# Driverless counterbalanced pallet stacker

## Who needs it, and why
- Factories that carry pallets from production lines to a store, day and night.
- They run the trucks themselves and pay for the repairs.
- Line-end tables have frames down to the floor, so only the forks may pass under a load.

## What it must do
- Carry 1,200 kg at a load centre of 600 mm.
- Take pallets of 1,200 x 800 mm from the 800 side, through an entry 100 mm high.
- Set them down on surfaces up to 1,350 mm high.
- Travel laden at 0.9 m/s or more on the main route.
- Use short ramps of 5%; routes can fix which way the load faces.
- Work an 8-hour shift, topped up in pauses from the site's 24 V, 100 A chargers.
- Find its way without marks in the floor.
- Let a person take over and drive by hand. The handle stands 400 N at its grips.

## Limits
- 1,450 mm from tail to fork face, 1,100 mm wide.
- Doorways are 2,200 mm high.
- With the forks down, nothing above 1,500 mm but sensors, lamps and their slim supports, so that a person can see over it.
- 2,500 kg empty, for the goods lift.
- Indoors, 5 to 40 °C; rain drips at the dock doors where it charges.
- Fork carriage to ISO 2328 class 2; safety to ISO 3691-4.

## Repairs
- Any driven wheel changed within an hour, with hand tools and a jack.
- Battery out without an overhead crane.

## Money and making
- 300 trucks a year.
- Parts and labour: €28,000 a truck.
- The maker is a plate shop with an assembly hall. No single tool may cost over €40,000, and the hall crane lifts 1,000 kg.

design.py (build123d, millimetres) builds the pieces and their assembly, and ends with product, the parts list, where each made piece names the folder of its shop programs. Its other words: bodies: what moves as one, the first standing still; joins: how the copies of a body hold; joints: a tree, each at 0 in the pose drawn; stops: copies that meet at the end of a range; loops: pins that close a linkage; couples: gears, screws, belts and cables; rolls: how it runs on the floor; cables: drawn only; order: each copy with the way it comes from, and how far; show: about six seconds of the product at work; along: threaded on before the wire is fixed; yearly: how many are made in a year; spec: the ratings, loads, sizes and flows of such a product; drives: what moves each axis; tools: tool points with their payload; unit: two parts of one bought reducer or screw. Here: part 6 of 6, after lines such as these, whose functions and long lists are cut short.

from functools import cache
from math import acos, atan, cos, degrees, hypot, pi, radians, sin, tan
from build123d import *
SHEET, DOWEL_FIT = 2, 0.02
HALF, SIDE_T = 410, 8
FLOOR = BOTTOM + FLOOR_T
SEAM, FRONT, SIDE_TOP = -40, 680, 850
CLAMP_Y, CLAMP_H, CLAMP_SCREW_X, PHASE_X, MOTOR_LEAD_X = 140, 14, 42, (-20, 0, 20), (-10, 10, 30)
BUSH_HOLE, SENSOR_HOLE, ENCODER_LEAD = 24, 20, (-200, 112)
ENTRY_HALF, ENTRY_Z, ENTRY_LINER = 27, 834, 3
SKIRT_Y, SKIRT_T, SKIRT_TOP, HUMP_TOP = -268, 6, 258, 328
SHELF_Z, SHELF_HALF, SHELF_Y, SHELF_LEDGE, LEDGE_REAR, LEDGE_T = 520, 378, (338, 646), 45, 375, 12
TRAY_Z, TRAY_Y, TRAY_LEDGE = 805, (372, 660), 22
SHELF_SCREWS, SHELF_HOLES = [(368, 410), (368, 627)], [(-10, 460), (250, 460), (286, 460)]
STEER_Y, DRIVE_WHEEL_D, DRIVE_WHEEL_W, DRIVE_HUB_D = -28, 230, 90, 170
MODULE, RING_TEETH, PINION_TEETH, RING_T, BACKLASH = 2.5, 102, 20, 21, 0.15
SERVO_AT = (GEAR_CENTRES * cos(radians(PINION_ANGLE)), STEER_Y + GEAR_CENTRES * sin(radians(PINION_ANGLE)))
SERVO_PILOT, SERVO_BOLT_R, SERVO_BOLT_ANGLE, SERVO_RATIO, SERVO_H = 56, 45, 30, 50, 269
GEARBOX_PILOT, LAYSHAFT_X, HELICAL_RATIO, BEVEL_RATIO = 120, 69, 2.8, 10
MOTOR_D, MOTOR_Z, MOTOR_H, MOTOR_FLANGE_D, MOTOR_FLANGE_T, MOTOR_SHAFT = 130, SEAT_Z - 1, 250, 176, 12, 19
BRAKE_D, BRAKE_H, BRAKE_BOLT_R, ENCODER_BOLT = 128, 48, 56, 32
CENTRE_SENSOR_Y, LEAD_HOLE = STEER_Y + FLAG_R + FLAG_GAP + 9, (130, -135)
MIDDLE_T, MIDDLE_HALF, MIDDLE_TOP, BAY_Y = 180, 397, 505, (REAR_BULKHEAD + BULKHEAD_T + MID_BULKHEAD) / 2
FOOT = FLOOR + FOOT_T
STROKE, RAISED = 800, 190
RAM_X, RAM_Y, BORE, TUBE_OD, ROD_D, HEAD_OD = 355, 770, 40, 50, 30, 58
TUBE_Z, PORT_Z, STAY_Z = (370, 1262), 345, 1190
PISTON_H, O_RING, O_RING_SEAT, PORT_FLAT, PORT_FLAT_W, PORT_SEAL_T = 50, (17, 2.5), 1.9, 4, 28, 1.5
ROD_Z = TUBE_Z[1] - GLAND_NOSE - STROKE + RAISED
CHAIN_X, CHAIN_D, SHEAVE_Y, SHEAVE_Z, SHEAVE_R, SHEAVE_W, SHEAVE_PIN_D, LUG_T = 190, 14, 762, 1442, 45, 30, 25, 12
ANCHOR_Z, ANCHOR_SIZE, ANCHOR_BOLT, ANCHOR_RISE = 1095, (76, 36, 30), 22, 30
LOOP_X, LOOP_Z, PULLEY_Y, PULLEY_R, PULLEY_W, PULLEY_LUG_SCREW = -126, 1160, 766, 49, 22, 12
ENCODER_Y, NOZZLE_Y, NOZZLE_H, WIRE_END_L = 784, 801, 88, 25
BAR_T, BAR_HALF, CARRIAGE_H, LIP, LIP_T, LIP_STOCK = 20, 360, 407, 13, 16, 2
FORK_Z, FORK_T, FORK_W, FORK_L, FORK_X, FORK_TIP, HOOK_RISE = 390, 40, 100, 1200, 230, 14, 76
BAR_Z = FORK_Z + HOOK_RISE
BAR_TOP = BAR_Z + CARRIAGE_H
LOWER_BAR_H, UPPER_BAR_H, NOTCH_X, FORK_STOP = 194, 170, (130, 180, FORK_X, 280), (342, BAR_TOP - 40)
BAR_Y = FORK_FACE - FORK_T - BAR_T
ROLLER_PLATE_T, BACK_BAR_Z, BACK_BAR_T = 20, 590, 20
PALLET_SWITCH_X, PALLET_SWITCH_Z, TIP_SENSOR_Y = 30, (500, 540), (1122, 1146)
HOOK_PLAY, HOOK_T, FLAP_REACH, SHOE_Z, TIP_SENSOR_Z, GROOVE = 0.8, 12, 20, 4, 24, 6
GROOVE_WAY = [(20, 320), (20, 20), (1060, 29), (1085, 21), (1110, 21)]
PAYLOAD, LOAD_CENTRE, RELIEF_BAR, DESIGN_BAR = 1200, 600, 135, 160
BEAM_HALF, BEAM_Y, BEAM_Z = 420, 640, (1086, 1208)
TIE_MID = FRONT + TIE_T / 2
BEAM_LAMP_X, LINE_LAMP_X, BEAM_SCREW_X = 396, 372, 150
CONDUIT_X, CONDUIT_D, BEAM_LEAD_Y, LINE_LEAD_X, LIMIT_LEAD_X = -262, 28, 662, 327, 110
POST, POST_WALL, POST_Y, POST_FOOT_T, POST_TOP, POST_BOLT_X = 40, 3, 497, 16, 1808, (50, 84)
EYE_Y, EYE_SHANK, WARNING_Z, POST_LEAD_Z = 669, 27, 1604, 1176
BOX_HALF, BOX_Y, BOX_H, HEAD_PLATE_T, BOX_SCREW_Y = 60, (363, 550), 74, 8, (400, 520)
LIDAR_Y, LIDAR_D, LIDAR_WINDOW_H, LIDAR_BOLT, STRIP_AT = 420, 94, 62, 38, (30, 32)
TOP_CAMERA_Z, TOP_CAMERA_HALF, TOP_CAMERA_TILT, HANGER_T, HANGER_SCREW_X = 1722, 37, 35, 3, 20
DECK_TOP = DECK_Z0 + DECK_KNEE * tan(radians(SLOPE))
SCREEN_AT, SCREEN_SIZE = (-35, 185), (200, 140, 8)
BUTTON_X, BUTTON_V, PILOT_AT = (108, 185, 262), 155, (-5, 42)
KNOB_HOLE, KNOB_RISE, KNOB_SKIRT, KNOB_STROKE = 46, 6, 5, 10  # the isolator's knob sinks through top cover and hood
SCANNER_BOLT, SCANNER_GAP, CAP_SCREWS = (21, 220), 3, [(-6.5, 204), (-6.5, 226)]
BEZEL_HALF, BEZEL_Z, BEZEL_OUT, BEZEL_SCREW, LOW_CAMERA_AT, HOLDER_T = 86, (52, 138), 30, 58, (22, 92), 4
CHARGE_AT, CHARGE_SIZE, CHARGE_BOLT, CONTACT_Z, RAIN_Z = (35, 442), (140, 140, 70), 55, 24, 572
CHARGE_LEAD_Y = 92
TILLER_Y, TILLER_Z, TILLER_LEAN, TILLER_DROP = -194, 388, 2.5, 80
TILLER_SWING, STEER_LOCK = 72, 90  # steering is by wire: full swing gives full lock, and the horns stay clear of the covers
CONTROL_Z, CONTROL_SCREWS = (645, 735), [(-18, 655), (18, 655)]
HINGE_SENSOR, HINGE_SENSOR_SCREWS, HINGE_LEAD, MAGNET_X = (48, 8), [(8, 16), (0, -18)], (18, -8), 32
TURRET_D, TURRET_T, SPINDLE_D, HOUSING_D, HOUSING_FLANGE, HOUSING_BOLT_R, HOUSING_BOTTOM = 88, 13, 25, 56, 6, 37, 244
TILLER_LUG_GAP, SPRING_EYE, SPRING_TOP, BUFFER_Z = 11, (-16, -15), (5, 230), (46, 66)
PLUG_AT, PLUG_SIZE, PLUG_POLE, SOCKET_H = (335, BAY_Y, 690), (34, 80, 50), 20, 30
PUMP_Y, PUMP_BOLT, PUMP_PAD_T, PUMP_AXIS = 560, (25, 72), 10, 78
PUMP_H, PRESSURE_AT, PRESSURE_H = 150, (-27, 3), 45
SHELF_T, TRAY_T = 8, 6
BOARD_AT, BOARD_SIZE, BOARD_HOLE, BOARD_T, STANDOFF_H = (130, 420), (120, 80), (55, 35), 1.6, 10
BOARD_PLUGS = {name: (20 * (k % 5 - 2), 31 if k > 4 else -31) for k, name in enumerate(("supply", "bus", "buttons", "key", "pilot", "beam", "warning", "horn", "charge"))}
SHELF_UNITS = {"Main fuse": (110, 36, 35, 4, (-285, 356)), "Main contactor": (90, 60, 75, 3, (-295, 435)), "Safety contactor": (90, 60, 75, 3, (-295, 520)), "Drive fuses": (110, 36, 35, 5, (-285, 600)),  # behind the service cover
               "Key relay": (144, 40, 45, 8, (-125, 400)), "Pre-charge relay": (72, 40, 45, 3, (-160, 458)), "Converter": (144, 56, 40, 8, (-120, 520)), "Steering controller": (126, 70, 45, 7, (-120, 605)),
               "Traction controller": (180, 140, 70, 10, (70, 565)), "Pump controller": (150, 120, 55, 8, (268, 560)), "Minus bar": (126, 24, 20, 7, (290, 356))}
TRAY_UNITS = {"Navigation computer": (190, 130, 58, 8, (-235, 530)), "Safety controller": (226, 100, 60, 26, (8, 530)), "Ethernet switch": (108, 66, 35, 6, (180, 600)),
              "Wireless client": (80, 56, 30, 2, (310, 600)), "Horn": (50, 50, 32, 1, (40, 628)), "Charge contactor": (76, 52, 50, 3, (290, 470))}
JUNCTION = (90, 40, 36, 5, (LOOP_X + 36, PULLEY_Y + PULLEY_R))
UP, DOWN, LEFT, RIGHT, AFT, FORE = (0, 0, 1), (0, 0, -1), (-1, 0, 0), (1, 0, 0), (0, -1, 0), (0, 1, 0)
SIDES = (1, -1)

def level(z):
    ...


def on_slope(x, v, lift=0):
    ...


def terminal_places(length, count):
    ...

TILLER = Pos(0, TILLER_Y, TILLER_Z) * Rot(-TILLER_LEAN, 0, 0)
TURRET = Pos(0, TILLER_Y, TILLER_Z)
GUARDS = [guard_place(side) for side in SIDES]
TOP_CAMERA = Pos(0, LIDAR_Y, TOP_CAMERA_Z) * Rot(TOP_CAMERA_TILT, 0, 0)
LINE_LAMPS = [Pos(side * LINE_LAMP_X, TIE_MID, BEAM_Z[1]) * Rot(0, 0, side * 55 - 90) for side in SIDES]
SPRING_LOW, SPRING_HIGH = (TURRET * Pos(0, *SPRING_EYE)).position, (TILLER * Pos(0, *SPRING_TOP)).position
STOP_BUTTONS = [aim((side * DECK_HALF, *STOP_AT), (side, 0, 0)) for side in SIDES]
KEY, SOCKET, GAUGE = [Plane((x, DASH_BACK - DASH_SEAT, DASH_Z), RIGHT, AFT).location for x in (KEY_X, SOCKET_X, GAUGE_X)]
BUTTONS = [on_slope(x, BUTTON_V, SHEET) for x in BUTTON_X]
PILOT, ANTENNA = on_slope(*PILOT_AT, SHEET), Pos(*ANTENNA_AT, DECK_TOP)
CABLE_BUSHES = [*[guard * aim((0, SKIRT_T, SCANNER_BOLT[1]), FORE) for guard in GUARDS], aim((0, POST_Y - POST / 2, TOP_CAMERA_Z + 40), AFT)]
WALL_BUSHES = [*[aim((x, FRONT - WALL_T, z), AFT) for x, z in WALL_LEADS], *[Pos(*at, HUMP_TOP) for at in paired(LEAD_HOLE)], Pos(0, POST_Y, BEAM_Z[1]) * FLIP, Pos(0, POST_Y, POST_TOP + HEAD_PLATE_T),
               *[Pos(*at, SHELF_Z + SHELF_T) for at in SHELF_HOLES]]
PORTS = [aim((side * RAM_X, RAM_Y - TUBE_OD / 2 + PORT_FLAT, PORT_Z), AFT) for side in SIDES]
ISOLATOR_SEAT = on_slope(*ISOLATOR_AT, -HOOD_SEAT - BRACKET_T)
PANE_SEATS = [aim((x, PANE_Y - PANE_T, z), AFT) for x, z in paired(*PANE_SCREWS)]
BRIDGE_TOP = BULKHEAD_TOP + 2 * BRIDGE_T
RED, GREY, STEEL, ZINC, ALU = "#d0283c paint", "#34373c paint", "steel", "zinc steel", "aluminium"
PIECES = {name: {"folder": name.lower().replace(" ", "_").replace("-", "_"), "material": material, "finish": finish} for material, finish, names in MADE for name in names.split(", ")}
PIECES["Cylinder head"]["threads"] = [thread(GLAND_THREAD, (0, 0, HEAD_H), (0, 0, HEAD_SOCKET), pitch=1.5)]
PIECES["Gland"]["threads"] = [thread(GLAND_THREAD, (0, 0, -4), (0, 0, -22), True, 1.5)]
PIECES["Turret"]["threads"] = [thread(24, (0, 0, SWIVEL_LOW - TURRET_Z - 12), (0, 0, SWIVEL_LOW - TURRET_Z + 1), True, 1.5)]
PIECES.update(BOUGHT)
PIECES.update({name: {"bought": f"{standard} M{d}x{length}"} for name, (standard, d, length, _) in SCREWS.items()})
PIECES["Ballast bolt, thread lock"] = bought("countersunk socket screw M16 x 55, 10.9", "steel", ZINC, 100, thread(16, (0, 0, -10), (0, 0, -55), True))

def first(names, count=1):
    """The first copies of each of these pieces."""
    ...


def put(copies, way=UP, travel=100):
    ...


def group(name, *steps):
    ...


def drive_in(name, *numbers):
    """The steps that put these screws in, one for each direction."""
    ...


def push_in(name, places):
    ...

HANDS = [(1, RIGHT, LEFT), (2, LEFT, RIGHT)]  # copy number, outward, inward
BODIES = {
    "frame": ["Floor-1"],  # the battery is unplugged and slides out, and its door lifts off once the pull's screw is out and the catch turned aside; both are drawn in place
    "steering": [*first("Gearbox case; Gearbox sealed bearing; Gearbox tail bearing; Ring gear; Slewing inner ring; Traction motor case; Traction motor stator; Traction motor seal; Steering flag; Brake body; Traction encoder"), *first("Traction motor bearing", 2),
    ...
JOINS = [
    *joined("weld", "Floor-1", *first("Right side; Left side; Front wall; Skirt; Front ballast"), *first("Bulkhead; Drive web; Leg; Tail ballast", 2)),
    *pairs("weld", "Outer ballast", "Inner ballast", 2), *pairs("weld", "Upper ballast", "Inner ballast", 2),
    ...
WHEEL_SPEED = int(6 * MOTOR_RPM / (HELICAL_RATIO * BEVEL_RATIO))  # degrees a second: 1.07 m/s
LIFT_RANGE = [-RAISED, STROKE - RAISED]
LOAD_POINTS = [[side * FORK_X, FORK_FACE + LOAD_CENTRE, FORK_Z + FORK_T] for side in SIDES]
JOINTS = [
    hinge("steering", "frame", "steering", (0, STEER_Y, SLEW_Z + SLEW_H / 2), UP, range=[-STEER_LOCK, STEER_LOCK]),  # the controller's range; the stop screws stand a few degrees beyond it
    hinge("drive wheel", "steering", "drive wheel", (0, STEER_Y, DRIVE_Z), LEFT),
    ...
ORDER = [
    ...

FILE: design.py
    *[{"put": [copy], "path": [[0, 0, -30], [800, 0, 0]]} for copy in first("Pane frame; Guard pane")], *push_in("Pane bush", PANE_SEATS), *drive_in("Pane screw, nylon patch"),
    group("post", put("Post foot-1"), put("Post-1"), put("Post gusset-1", FORE), put("Head plate-1"), *push_in("Wall bush", WALL_BUSHES)[5:7], *push_in("Cable bush", CABLE_BUSHES)[2:],
          put(first("Lidar base; Lidar window; Lidar cap")), *drive_in("Lidar screw"), put(first("Camera hanger", 2), DOWN, 30), *drive_in("Hanger screw"),
          put("Top camera-1", DOWN, 60), *drive_in("Top camera screw"), put("Head cover-1", UP, 160), *drive_in("Head cover screw"), put("Status strip-1", AFT, 10), put(first("Warning lamp; Warning lamp lens"), AFT, 30), put("Warning lamp screw-1", FORE, 60)),
    put("@post", AFT, 120), *drive_in("Post bolt"), put("Lifting eye-1", UP, 30),
    *[step for k, out, _ in HANDS for step in (group(f"fork {k}", put(f"Fork-{k}"), put(f"Fork tip sensor-{k}", DOWN, 30), *drive_in("Tip sensor screw", 2 * k - 1, 2 * k)), put(f"@fork {k}", out, 230))],
    put(first("Fork lock pin", 2), UP, 60), *drive_in("Fork stop screw, thread lock")]


def lead(d, finish, *way):
    """A cable through corners, each rounded to 3.5 diameters. A body's name among them holds for the points that follow."""
    body, corners = "frame", []
    for item in way:
        if isinstance(item, str):
            body = item
        else:
            corners.append((body, Vector(item)))
    runs = [(b - a).normalized() for (_, a), (_, b) in zip(corners, corners[1:])]
    through = [(*corners[0], runs[0])]
    for (body, corner), before, after in zip(corners[1:], runs, runs[1:]):
        back = 3.5 * d * tan(radians(before.get_angle(after)) / 2)
        through += [(body, corner - before * back, before), (body, corner + after * back, after)] if back > 0.1 else [(body, corner, before)]
    through.append((*corners[-1], runs[-1]))
    kept = [stop for stop, following in zip(through, through[1:]) if (following[1] - stop[1]).length > 0.5] + through[-1:]
    return {"d": d, "finish": finish, "through": [[body, [round(c, 2) for c in at], [round(c, 4) for c in run]] for body, at, run in kept]}


def terminal(name, k):
    length, _, height, count, (x, y) = {**SHELF_UNITS, **TRAY_UNITS, "Junction box": JUNCTION}[name]
    u, v = terminal_places(length, count)[k]
    seat = SHELF_Z + SHELF_T if name in SHELF_UNITS else TRAY_Z + TRAY_T if name in TRAY_UNITS else BACK_BAR_Z + BACK_BAR_T
    return (x + u, y + v, seat + height + 8)


def board_plug(name):
    u, v = BOARD_PLUGS[name]
    return (BOARD_AT[0] + u, BOARD_AT[1] + v, TRAY_Z + TRAY_T + STANDOFF_H + BOARD_T)


def rise(point, z):
    return [point, (*point[:2], z)]


def drop(point, z):
    return rise(point, z)[::-1]


def bridge(d, finish, start, end, z):
    return lead(d, finish, *rise(start, z), *drop(end, z))


def round_tray(x, low, high):
    """From under the tray, round its rear edge, to above its units."""
    return [(x, TRAY_Y[0] - 20, low), (x, TRAY_Y[0] - 20, high)]


def to_tray(d, start, x, low, high, end):
    """A signal lead from a unit on the shelf to one on the tray."""
    return lead(d, SIGNAL, *rise(start, low), *round_tray(x, low, high), *drop(end, high))


def to_beam(start, z, lane, u, v):
    """From a socket on the tray, through the front wall's notch, and up into the beam."""
    x = CONDUIT_X + 7 * lane
    return [*rise(start, z), (x, FRONT - 48, z), (x, FRONT - 48, ENTRY_Z), (x, FRONT - 4, ENTRY_Z), (x, FRONT - 4, 990), (CONDUIT_X + u, BEAM_LEAD_Y + v, 1050)]


def over(x, y, r):
    """Half a turn over a wheel on the inner mast."""
    return [["inner mast", [x, y - r * cos(radians(a)), SHEAVE_Z + r * sin(radians(a))], [0, sin(radians(a)), cos(radians(a))]] for a in range(0, 181, 45)]


def reeved(cable, *onward):
    return {**cable, "through": [*cable["through"], *onward]}


def behind(place, *depths):
    return [(place * level(-depth)).position for depth in depths]


def on_tiller(*points):
    return [(TILLER * Pos(*point)).position for point in points]


def down_spindle(x):
    """Between the lugs, ahead of the arm's lower stop, and into the turret's funnel."""
    return [(x, TILLER_Y + 22, TILLER_Z - 34), (x, TILLER_Y, TILLER_Z - 55)]


def charge_lead(off, x, z):
    """From the charging block, through the left side, and up in the ballast's notch."""
    return [(-HALF, CHARGE_LEAD_Y, CHARGE_AT[1] + off), *rise((x, CHARGE_LEAD_Y, CHARGE_AT[1] + off), z)]


def from_below(side, x):
    """Up through the drive plate, between the motor's sweep and the ballast, and forward over the bulkheads."""
    return [(side * LEAD_HOLE[0], LEAD_HOLE[1], 215), (side * LEAD_HOLE[0], LEAD_HOLE[1], 345), (side * 86, -126, 385), (side * 88, -106, 440), (side * 88, -106, 680), (side * 80, -30, 705), (x, 100, 845), (x, 270, 845)]


PLUS, MINUS, PHASE, SIGNAL, SENSOR, DATA = "#c0281e rubber", "black rubber", "#e07b1a rubber", "#55585c rubber", "#1b1b1d rubber", "#2f8f5b rubber"
PLUG_PLUS, PLUG_PILOT, PLUG_MINUS = [(PLUG_AT[0], BAY_Y + k * PLUG_POLE, PLUG_AT[2] + PLUG_SIZE[2]) for k in (-1, 0, 1)]
ISOLATOR_STUDS = [[(ISOLATOR_SEAT * Pos(x, y, -60)).position for y in (46, 150)] for x in (16, -16)]
LAMP_Z, GAP_Z = sum(BEAM_Z) / 2, (BAR_Z + LOWER_BAR_H + BAR_TOP - UPPER_BAR_H) / 2
CLAMP_Z, FORK_LEAD_X, MOTOR_TOP, PUMP_TOP = BRIDGE_TOP + CLAMP_H / 2, FORK_X - FORK_W / 2 + GROOVE / 2, MOTOR_Z + MOTOR_H + BRAKE_H, FLOOR + PUMP_PAD_T + PUMP_H
VALVE_X, SHELF_HOLE_Y = SHELF_HOLES[0]
safety = lambda k: terminal("Safety controller", k)

# Rails
#   Battery, 24 V 300 Ah, 400 A peak: plug 350 A, isolator 400 A, fuse 355 A, and two contactors of 400 A in series, on 70 mm2 leads and copper bars 25 x 4. All drives together draw 215 A, and 350 A at their peak.
#   Drives, each on its own fuse and pair from the drive fuses and the minus bar: pump (150 A peak) and traction (160 A peak) 160 A and 35 mm2; steering (40 A peak) 50 A and 10 mm2.
#   Key, 24 V 20 A: the key switch works the key relay, which feeds the converter, the three drives' logic and the pre-charge relay. With the key out, only the battery's own BMS draws current.
#   Pre-charge: before it closes the contactors, the safety controller fills the drives' capacitors (30 mF) through 10 ohm and a 5 A fuse: 2.6 A at first, 95% after 0.9 s, and then 130 A of inrush.
#   Control, 24 V 10 A: the converter feeds computer, safety controller, IO board, Ethernet switch, screen and gauge.
#     The switch feeds lidar, top camera and Wi-Fi client by PoE (20 W), the computer the low camera by USB, and the safety controller its sensors.
#   Charging, 24 V 100 A: contacts, charge contactor (coil on the IO board), fuse 125 A, isolator, plug. The cells are sealed, and give off no gas.
# Drivers and inputs
#   Traction motor: three phases from the traction controller. Its encoder has one lead to that controller, and one to the safety controller. The brake's coil hangs on a safe output of the safety controller.
#   Steering servo: one hybrid lead from the steering controller. Pump motor: two leads from the pump controller. Lowering valve: pump controller.
#   Safety controller: key switch, mode selector, reset button, both stop buttons, both scanners, tiller head, swivel and hinge sensors, steering centre sensor, lift limit switch, height encoder,
#     pressure sensor and the carriage's sensors. Its outputs work both contactors and the pre-charge relay.
#   A stop, or the key turned off, drops both contactors, whose mirror contacts are read back, takes the torque off traction and steering and the enable off the pump, and cuts the brake's coil; the lowering valve closes.
#     The drives' logic and CAN stay alive through a stop; after the key, for the 20 s in which the computer shuts down.
#   The safety controller holds travel forks first to 0.3 m/s (laden, a stop takes 75 mm), and to 0.1 m/s into a pallet, and stops the lift above 110% of the rated load.
#   The truck is rated for slopes of 5%. As on every counterbalanced truck, a load is carried on the uphill side; the routes are laid so, and the computer's IMU stops a laden truck whose forks point downhill.
#   In manual mode the hinge sensor brakes the truck within 10 degrees of either end of the tiller's swing.
#   IO board: start selector, second contacts of key, mode selector and reset button; pilot, beam, line and warning lamps, horn. CAN joins computer, IO board, gauge, battery, safety controller and the three drives.
# Leads are drawn without their plugs, lugs and ties, and one of several cores as one
CABLES = [
    *[{"d": CHAIN_D, "finish": "blackened steel", "through": [["frame", [x, SHEAVE_Y - SHEAVE_R, ANCHOR_Z + ANCHOR_SIZE[2] + ANCHOR_RISE + 34], list(UP)], *over(x, SHEAVE_Y, SHEAVE_R),
                                                              ["carriage", [x, SHEAVE_Y + SHEAVE_R, BACK_BAR_Z + BACK_BAR_T + ANCHOR_RISE + 34], list(DOWN)]]} for x in (CHAIN_X, -CHAIN_X)],  # leaf chains BL534
    *[lead(14, MINUS, *rise((side * 20, PUMP_Y + 30, PUMP_TOP + 24), PORT_Z), (side * RAM_X, PUMP_Y + 30, PORT_Z), (port * level(PORT_SEAL_T + 42)).position) for side, port in zip(SIDES, PORTS)],  # hoses DN6

    lead(15, PLUS, *rise(PLUG_PLUS, 846), *ISOLATOR_STUDS[0][::-1]),
    lead(15, PLUS, *ISOLATOR_STUDS[1], (-100, 205, 868), *drop(terminal("Main fuse", 3), 868)),
    bridge(15, MINUS, PLUG_MINUS, terminal("Minus bar", 6), 835),
    lead(4, SIGNAL, *rise(PLUG_PILOT, 866), (60, 320, 866), (-60, 380, 895), *drop(terminal("Navigation computer", 7), 895)),
    *[bridge(4, "copper", terminal(one, k), terminal(other, k), 630) for one, other, k in (("Main fuse", "Main contactor", 0), ("Main contactor", "Safety contactor", 2), ("Safety contactor", "Drive fuses", 0))],
    *[bridge(d, colour, terminal(source, j), terminal(user, k), z) for d, colour, source, j, user, k, z in (
        (11, PLUS, "Drive fuses", 2, "Traction controller", 0, 668), (7, PLUS, "Drive fuses", 3, "Steering controller", 0, 640),
        (11, MINUS, "Minus bar", 3, "Traction controller", 9, 708), (7, MINUS, "Minus bar", 4, "Steering controller", 6, 725), (11, MINUS, "Minus bar", 5, "Pump controller", 6, 660),
        (6, MINUS, "Minus bar", 2, "Converter", 7, 640), (4, MINUS, "Minus bar", 1, "Key relay", 7, 610), (6, PLUS, "Main fuse", 1, "Key relay", 0, 625), (6, PLUS, "Key relay", 5, "Converter", 6, 612),
        (4, PLUS, "Key relay", 2, "Pre-charge relay", 2, 600), (4, PLUS, "Pre-charge relay", 0, "Drive fuses", 4, 648),
        (4, PLUS, "Key relay", 3, "Steering controller", 3, 622), (4, PLUS, "Key relay", 4, "Traction controller", 1, 632), (4, PLUS, "Key relay", 6, "Pump controller", 1, 650))],
    lead(11, PLUS, *rise(terminal("Drive fuses", 1), 690), (-200, 585, 690), (130, 585, 690), *drop(terminal("Pump controller", 0), 690)),
    *[lead(11, colour, *rise(terminal("Pump controller", k), 645), (*hole, 645), (*hole, z), *drop((210, PUMP_Y + way * 18, FLOOR + PUMP_PAD_T + PUMP_AXIS + 78), z))
      for k, hole, way, z, colour in ((2, SHELF_HOLES[1], -1, 285, PLUS), (4, SHELF_HOLES[2], 1, 305, MINUS))],
    *[lead(8, PHASE, *rise(terminal("Traction controller", k), CLAMP_Z), (x, 380, CLAMP_Z), (x, 200, CLAMP_Z), (x, 110, CLAMP_Z), (x, 45, 812), (x, -14, 812),
           "steering", (x, -14, 690), *drop((x, STEER_Y + MOTOR_D / 2 + 13, MOTOR_Z + 254), 690)) for k, x in enumerate(PHASE_X, 2)],
    *[lead(5, SIGNAL, *start, (x, 180, CLAMP_Z), (x, 110, CLAMP_Z), (x, 45, 825), (*end[:2], 825), "steering", end) for x, start, end in zip(MOTOR_LEAD_X, (
        [*rise(terminal("Traction controller", 5), 794), (-10, 380, 794), (-10, 240, 794)], [*rise(safety(16), 898), (10, 340, 898), (10, 240, 792)], [*rise(safety(17), 904), (30, 340, 904), (30, 240, 792)]),
        ((-8, STEER_Y - 12, MOTOR_TOP + 28), (8, STEER_Y - 12, MOTOR_TOP + 28), (26, STEER_Y - 40, MOTOR_TOP)))],  # encoder, its second channel, brake
    bridge(8, PHASE, terminal("Steering controller", 1), (*SERVO_AT, HUMP_TOP + SERVO_H), BRIDGE_TOP + 5),
    lead(8, PLUS, *charge_lead(13, -372, 805), (-300, 270, 822), (160, 290, 822), (250, 330, 910), *drop(terminal("Charge contactor", 0), 910)),
    lead(8, PLUS, *rise(terminal("Charge contactor", 2), 900), (300, 305, 886), (-200, 305, 886), *drop(terminal("Main fuse", 2), 886)),
    lead(8, MINUS, *charge_lead(-13, -355, 795), (-280, 260, 808), (150, 275, 808), *drop(terminal("Minus bar", 0), 808)),

    *[to_tray(6, terminal("Converter", k), x, 795, 905, end) for k, x, end in ((0, -165, terminal("Navigation computer", 5)), (1, -120, safety(0)), (2, 60, board_plug("supply")), (3, 110, terminal("Ethernet switch", 5)))],
    lead(4, SIGNAL, *rise(terminal("Converter", 4), 790), *round_tray(-55, 790, 850), (-20, 250, 850), *behind(on_slope(SCREEN_AT[0] + 30, SCREEN_AT[1]), 55, 30)),
    lead(4, SIGNAL, *rise(terminal("Converter", 5), 790), *round_tray(-65, 790, 832), (-70, 130, 832), *behind(GAUGE * Pos(-6, 0, 0), 110, 34)),
    *[to_tray(5, terminal(name, j), x, low, 915, safety(k)) for name, j, x, low, k in (  # the coils and mirror contacts, CAN, and the three drives' safe inputs
        ("Main contactor", 1, -215, 750, 6), ("Safety contactor", 1, -205, 760, 18), ("Pre-charge relay", 1, -195, 740, 23),
        ("Traction controller", 6, 90, 797, 7), ("Traction controller", 7, 100, 797, 19), ("Steering controller", 2, -145, 765, 20), ("Pump controller", 5, 130, 797, 21))],
    bridge(5, SIGNAL, terminal("Steering controller", 4), terminal("Traction controller", 8), 735), bridge(5, SIGNAL, terminal("Steering controller", 5), terminal("Pump controller", 3), 745),
    bridge(5, SIGNAL, terminal("Navigation computer", 4), safety(8), 900), bridge(5, SIGNAL, terminal("Navigation computer", 3), board_plug("bus"), 925),
    bridge(5, DATA, terminal("Navigation computer", 2), terminal("Ethernet switch", 0), 935), bridge(5, DATA, terminal("Ethernet switch", 4), terminal("Wireless client", 0), 880),
    lead(4, SENSOR, *behind(ANTENNA, 10, 52), *drop(terminal("Wireless client", 1), DECK_TOP - 52)),
    bridge(4, SIGNAL, terminal("Horn", 0), board_plug("horn"), 896), bridge(4, SIGNAL, terminal("Charge contactor", 1), board_plug("charge"), 888),
    lead(5, SIGNAL, *rise((0, PUMP_Y - 28, PUMP_TOP + 55), 320), (VALVE_X + 4, SHELF_HOLE_Y, 320), (VALVE_X + 4, SHELF_HOLE_Y, 705), *drop(terminal("Pump controller", 7), 705)),
    lead(4, SENSOR, *rise((PRESSURE_AT[0], PUMP_Y + PRESSURE_AT[1], PUMP_TOP + PRESSURE_H), 330), (VALVE_X - 4, SHELF_HOLE_Y, 330), (VALVE_X - 4, SHELF_HOLE_Y, 780), *round_tray(-8, 780, 910), *drop(safety(22), 910)),

    *[lead(5, SENSOR, *behind(place, 34, 70), (side * 120, 350, 928), *drop(safety(k), 928)) for place, side, k in zip(STOP_BUTTONS, SIDES, (15, 9))],
    *[lead(4, SIGNAL, *behind(place * Pos(4, 0, 0), 34, 56), (x, 300, 868), *drop(board_plug("buttons"), 868)) for place, x in zip(BUTTONS, BUTTON_X)],
    *[lead(4, SENSOR, *behind(BUTTONS[j] * Pos(-4, 0, 0), 34, 52), (BUTTON_X[j] - 10, 270, 896), (x, 400, 922), *drop(safety(k), 922)) for j, x, k in ((0, 95, 11), (2, 150, 12))],  # mode and reset
    lead(4, SIGNAL, *behind(PILOT, 34, 54), (90, 270, 856), *drop(board_plug("pilot"), 856)),
    lead(5, DATA, *behind(on_slope(*SCREEN_AT), 30, 55), (-60, 280, 873), (-200, 340, 900), *drop(terminal("Navigation computer", 1), 900)),
    lead(4, SIGNAL, *behind(KEY * Pos(5, 0, 0), 34, 110), (150, 130, 850), *drop(board_plug("key"), 850)),
    lead(4, SENSOR, *behind(KEY * Pos(0, 5, 0), 34, 100), (125, 130, 838), (125, 290, 838), (135, 350, 932), *drop(safety(25), 932)),
    lead(4, PLUS, *behind(KEY * Pos(-5, 0, 0), 34, 110), (100, 130, 812), (100, 230, 812), (-175, 300, 812), (-175, TRAY_Y[0] - 20, 812), (-175, TRAY_Y[0] - 20, 680), *drop(terminal("Key relay", 1), 680)),
    lead(4, SIGNAL, *behind(GAUGE * Pos(6, 0, 0), 34, 110), (-130, 130, 838), (-180, 330, 895), *drop(terminal("Navigation computer", 6), 895)),
    lead(5, DATA, *behind(SOCKET, 34, 140), (170, 140, 862), (175, 330, 872), (205, 400, 900), *drop(terminal("Ethernet switch", 3), 900)),

    *[lead(5, SENSOR, *[(guard * Pos(0, y, z)).position for y, z in ((-1, SCANNER_BOLT[1]), (21, SCANNER_BOLT[1]), (21, 385))], (side * 325, -132, 430), (side * 325, -129, 560), (side * 325, -106, 700), (side * 325, -80, 785),
           (side * 335, 0, 800), (side * 335, 120, 868), (side * 300, 280, 868), (side * 100, 335, 919), *drop(safety(k), 919)) for guard, side, k in zip(GUARDS, SIDES, (5, 1))],
    lead(5, DATA, (LOW_CAMERA_AT[0], SKIRT_Y - SHEET - HOLDER_T, LOW_CAMERA_AT[1]), (LOW_CAMERA_AT[0], -232, LOW_CAMERA_AT[1]), (LOW_CAMERA_AT[0], -232, 215), *from_below(1, 50), (-230, 335, 910), *drop(terminal("Navigation computer", 0), 910)),
    lead(6, SENSOR, "tiller", *on_tiller((0, 5, CONTROL_Z[0]), (0, 5, 545), (20, -11, 400), (20, -11, 200), (20, 8, 125), (0, 14, 80)), "turret", (-2, TILLER_Y + 26, TILLER_Z + 10), *down_spindle(-2),
         "frame", (-2, TILLER_Y, 215), (-90, TILLER_Y, 215), *from_below(-1, -45), (-45, 335, 910), *drop(safety(2), 910)),
    lead(3, SENSOR, "turret", *[(TURRET * Pos(x, *HINGE_LEAD)).position for x in (TILLER_LUG_GAP / 2 + LUG_T, 0)], *down_spindle(3),
         "frame", (3, TILLER_Y, 208), (-90, TILLER_Y, 208), *from_below(-1, -55), (-55, 335, 904), *drop(safety(24), 904)),
    lead(4, SENSOR, *rise((-15, TILLER_Y, HOUSING_BOTTOM), 222), (-90, TILLER_Y, 222), *from_below(-1, -35), (-35, 335, 914), *drop(safety(14), 914)),
    lead(4, SENSOR, *rise((10, CENTRE_SENSOR_Y, HUMP_TOP + 16), 790), (10, 130, 822), (0, 290, 822), (0, 330, 902), *drop(safety(3), 902)),
    lead(5, SENSOR, (-46, ENCODER_Y, FOOT + 44), *[(ENCODER_LEAD[0], y, z) for y, z in ((ENCODER_Y, ENCODER_LEAD[1]), (644, ENCODER_LEAD[1]), (644, 150), (655, 260), (655, 765))],
         (-100, 440, 765), *round_tray(20, 785, 908), *drop(safety(4), 908)),

    lead(5, SIGNAL, *to_beam(board_plug("beam"), 912, 2.5, 7, 0), (CONDUIT_X + 7, BEAM_LEAD_Y, LAMP_Z), (-BEAM_LAMP_X, 673, LAMP_Z), (-BEAM_LAMP_X, BEAM_Y + 14, LAMP_Z)),
    lead(4, SIGNAL, *[(side * BEAM_LAMP_X, y, LAMP_Z - 6) for side, ys in ((-1, (BEAM_Y + 14, 670)), (1, (670, BEAM_Y + 14))) for y in ys]),
    *[lead(4, SENSOR, (side * BEAM_LAMP_X, BEAM_Y + 14, LAMP_Z + 6), (side * BEAM_LAMP_X, 670, LAMP_Z + 6), (side * LINE_LEAD_X, BEAM_LEAD_Y, LAMP_Z + 6), (side * LINE_LEAD_X, BEAM_LEAD_Y, 1262),
           *behind(place * level(42) * Rot(0, 108, 0), 52, 22)) for place, side in zip(LINE_LAMPS, SIDES)],
    *[lead(d, colour, *to_beam(start, z, lane, u, v), (CONDUIT_X + u, BEAM_LEAD_Y + v, POST_LEAD_Z + v), (x, 668, POST_LEAD_Z + v), (x, POST_Y + 3, POST_LEAD_Z + v), *end)
      for d, colour, start, z, lane, u, v, x, end in (
          (5, DATA, terminal("Ethernet switch", 1), 906, -2.5, -6.5, 2, 4, [(9, POST_Y + 3, 1590), (9, POST_Y + 3, 1740), (4, POST_Y + 3, 1790), (0, POST_Y + 3, POST_TOP + 48), (0, LIDAR_Y + LIDAR_D / 2 + 10, POST_TOP + 48)]),
          (5, DATA, terminal("Ethernet switch", 2), 918, -0.5, 0, 7, -3, [(-9, POST_Y + 3, 1590), (-9, POST_Y + 3, 1650), (0, POST_Y + 3, TOP_CAMERA_Z + 40), *[(TOP_CAMERA * Pos(0, y, 0)).position for y in (70, 34)]]),
          (4, SIGNAL, board_plug("warning"), 924, -1.5, -3, -6, 0, [(0, POST_Y, WARNING_Z - 18), (0, POST_Y - POST / 2, WARNING_Z - 18)]))],
    lead(2, SIGNAL, (STRIP_AT[0], BOX_Y[0], POST_TOP + STRIP_AT[1]), *[(x, y, POST_TOP + STRIP_AT[1]) for x, y in ((STRIP_AT[0], 370), (53, 370), (53, POST_Y - 6), (0, POST_Y - 6))], (8, POST_Y - 10, WARNING_Z + 20),
         (8, POST_Y - 10, WARNING_Z - 18), (2, POST_Y - POST / 2, WARNING_Z - 18)),
    lead(4, SENSOR, *to_beam(safety(10), 930, 1.5, 4, -6), (CONDUIT_X + 4, BEAM_LEAD_Y - 6, 1110), (LIMIT_LEAD_X, BEAM_LEAD_Y, 1110), (LIMIT_LEAD_X, BEAM_LEAD_Y, 1062), (60, 655, BEAM_Z[0] - 10), (60, TIE_MID - 9, BEAM_Z[0] - 10)),
    # The carriage's lead is reeved as the chains are, so that it keeps its length; it bends on 8 diameters
    reeved(lead(6, SENSOR, *to_beam(safety(13), 922, 0.5, 0, 0), (CONDUIT_X, BEAM_LEAD_Y, LOOP_Z), (LOOP_X, 658, LOOP_Z), *rise((LOOP_X, PULLEY_Y - PULLEY_R, LOOP_Z), LOOP_Z + 40)),
           *over(LOOP_X, PULLEY_Y, PULLEY_R), ["carriage", list(terminal("Junction box", 0)), list(DOWN)]),
    *[lead(4, SENSOR, "carriage", *rise(terminal("Junction box", k), GAP_Z - 8), (side * PALLET_SWITCH_X, BAR_Y - 40, GAP_Z - 8), *drop((side * PALLET_SWITCH_X, BAR_Y + BAR_T + 9, PALLET_SWITCH_Z[1] + 14), GAP_Z - 8)) for side, k in zip(SIDES, (4, 3))],
    *[lead(4, SENSOR, "carriage", *rise(terminal("Junction box", k), GAP_Z + 8), (side * 120, BAR_Y - 20, GAP_Z + 8), (side * 165, BAR_Y + BAR_T + GROOVE_WAY[0][0], GAP_Z + 8), (side * FORK_LEAD_X, BAR_Y + BAR_T + GROOVE_WAY[0][0], 640),
           *[(side * FORK_LEAD_X, BAR_Y + BAR_T + y, FORK_Z + z) for y, z in GROOVE_WAY[1:]], (side * (FORK_X - 22), BAR_Y + BAR_T + GROOVE_WAY[-1][0], FORK_Z + GROOVE_WAY[-1][1])) for side, k in zip(SIDES, (2, 1))],
    lead(1.5, STEEL, (0, NOZZLE_Y, FOOT + NOZZLE_H), "carriage", (0, NOZZLE_Y, BACK_BAR_Z - WIRE_END_L))]  # the height encoder's wire

product = {
    "name": "Counterbalanced pallet stacker AGV",
    "yearly": 300,

    "pieces": PIECES, "bodies": BODIES, "joins": JOINS, "joints": JOINTS,
    "stops": [{"joint": "lift", "at": LIFT_RANGE[0], "between": ["Inner rail-1", "Mast foot-1"]}, {"joint": "lift", "at": LIFT_RANGE[1], "between": ["Piston-1", "Gland-1"]},
              {"joint": "carriage", "at": LIFT_RANGE[1], "between": ["Roller plate-1", "Mast crown-1"]},
              {"joint": "tiller swivel", "at": TILLER_SWING, "between": ["Tiller lug-2", "Stop screw-4"]}, {"joint": "tiller swivel", "at": -TILLER_SWING, "between": ["Tiller lug-1", "Stop screw-3"]},
              *[{"joint": "isolator", "at": at, "between": first("Isolator plunger; Isolator")} for at in (-KNOB_STROKE, 0)],
              {"joint": "tiller", "at": 0, "between": ["Tiller arm-1", "Tiller buffer-1"]}, {"joint": "tiller", "at": TILLER_DROP, "between": ["Tiller arm-1", "Tiller lug-1"]}],
    "loops": [{"between": ["spring tube", "tiller"], "at": list(SPRING_HIGH), "axis": list(RIGHT)}],
    "couples": [{"follows": "steering pinion", "drive": "steering", "ratio": -RING_TEETH / PINION_TEETH, "between": ["Steering pinion-1", "Ring gear-1"]},
                {"follows": "layshaft", "drive": "drive wheel", "ratio": BEVEL_RATIO, "between": ["Gearbox layshaft-1", "Gearbox wheel shaft-1"], "unit": True},
                {"follows": "traction rotor", "drive": "layshaft", "ratio": -HELICAL_RATIO, "between": ["Gearbox pinion-1", "Gearbox layshaft-1"], "unit": True},
                {"follows": "carriage", "drive": "lift", "ratio": 1, "cable": True}],
    "rolls": {"along": list(FORE), "wheels": [["drive wheel", "Drive tyre-1"], ["right load wheel", "Load tyre-1"], ["left load wheel", "Load tyre-2"]], "driven_by": "drive wheel"},
    "drives": [{"joint": "drive wheel", "by": ["Traction motor stator-1", "Traction motor rotor-1"], "rated": 145, "peak": 335, "speed": WHEEL_SPEED, "brake": True},  # 5.7 and 13.2 N m of the motor, at 91% through the gearbox
               {"joint": "steering", "by": ["Steering servo-1", "Steering servo shaft-1"], "rated": 250, "peak": 500, "speed": 60},
               {"joint": "lift", "by": ["Cylinder tube-1", "Piston rod-1"], "rated": 32000, "peak": 33900, "speed": 60, "brake": True}],  # both cylinders together; the check valve is the brake, and weight lowers it
    "tools": [{"on": f"Fork-{k}", "at": at, "payload_kg": PAYLOAD / 2} for k, at in enumerate(LOAD_POINTS, 1)],
    "cables": CABLES, "order": ORDER,
    "show": [{"move": {"lift": -RAISED + 20}, "seconds": 1}, {"move": {"drive wheel": 280}, "seconds": 2}, {"move": {"lift": LIFT_RANGE[1]}, "seconds": 2}, {"move": {"drive wheel": 0, "lift": 0}, "seconds": 1.5},
             {"move": {"steering": 60, "tiller swivel": 60 * TILLER_SWING / STEER_LOCK, "tiller": 50}, "seconds": 1}, {"move": {"steering": 0, "tiller swivel": 0, "tiller": 0}, "seconds": 1}],
    "spec": {"grams": 1900000, "volts": 24, "watts": 4500, "run_hours": 8,
             "loads": [{"in": "Cylinder tube-1", "bar": DESIGN_BAR}, {"joint": "tiller", "newtons": 400}, {"joint": "tiller swivel", "newtons": 400},
                       *[{"on": f"Fork-{k}", "newtons": PAYLOAD * 9.81 / 2, "way": list(DOWN), "at": at} for k, at in enumerate(LOAD_POINTS, 1)]],
             "flows": [{"of": "oil", "bar": DESIGN_BAR, "in": list((PORTS[0] * level(PORT_SEAL_T + 40)).position), "out": [RAM_X, RAM_Y, ROD_Z - PISTON_H - 25], "bore": 6}]}}
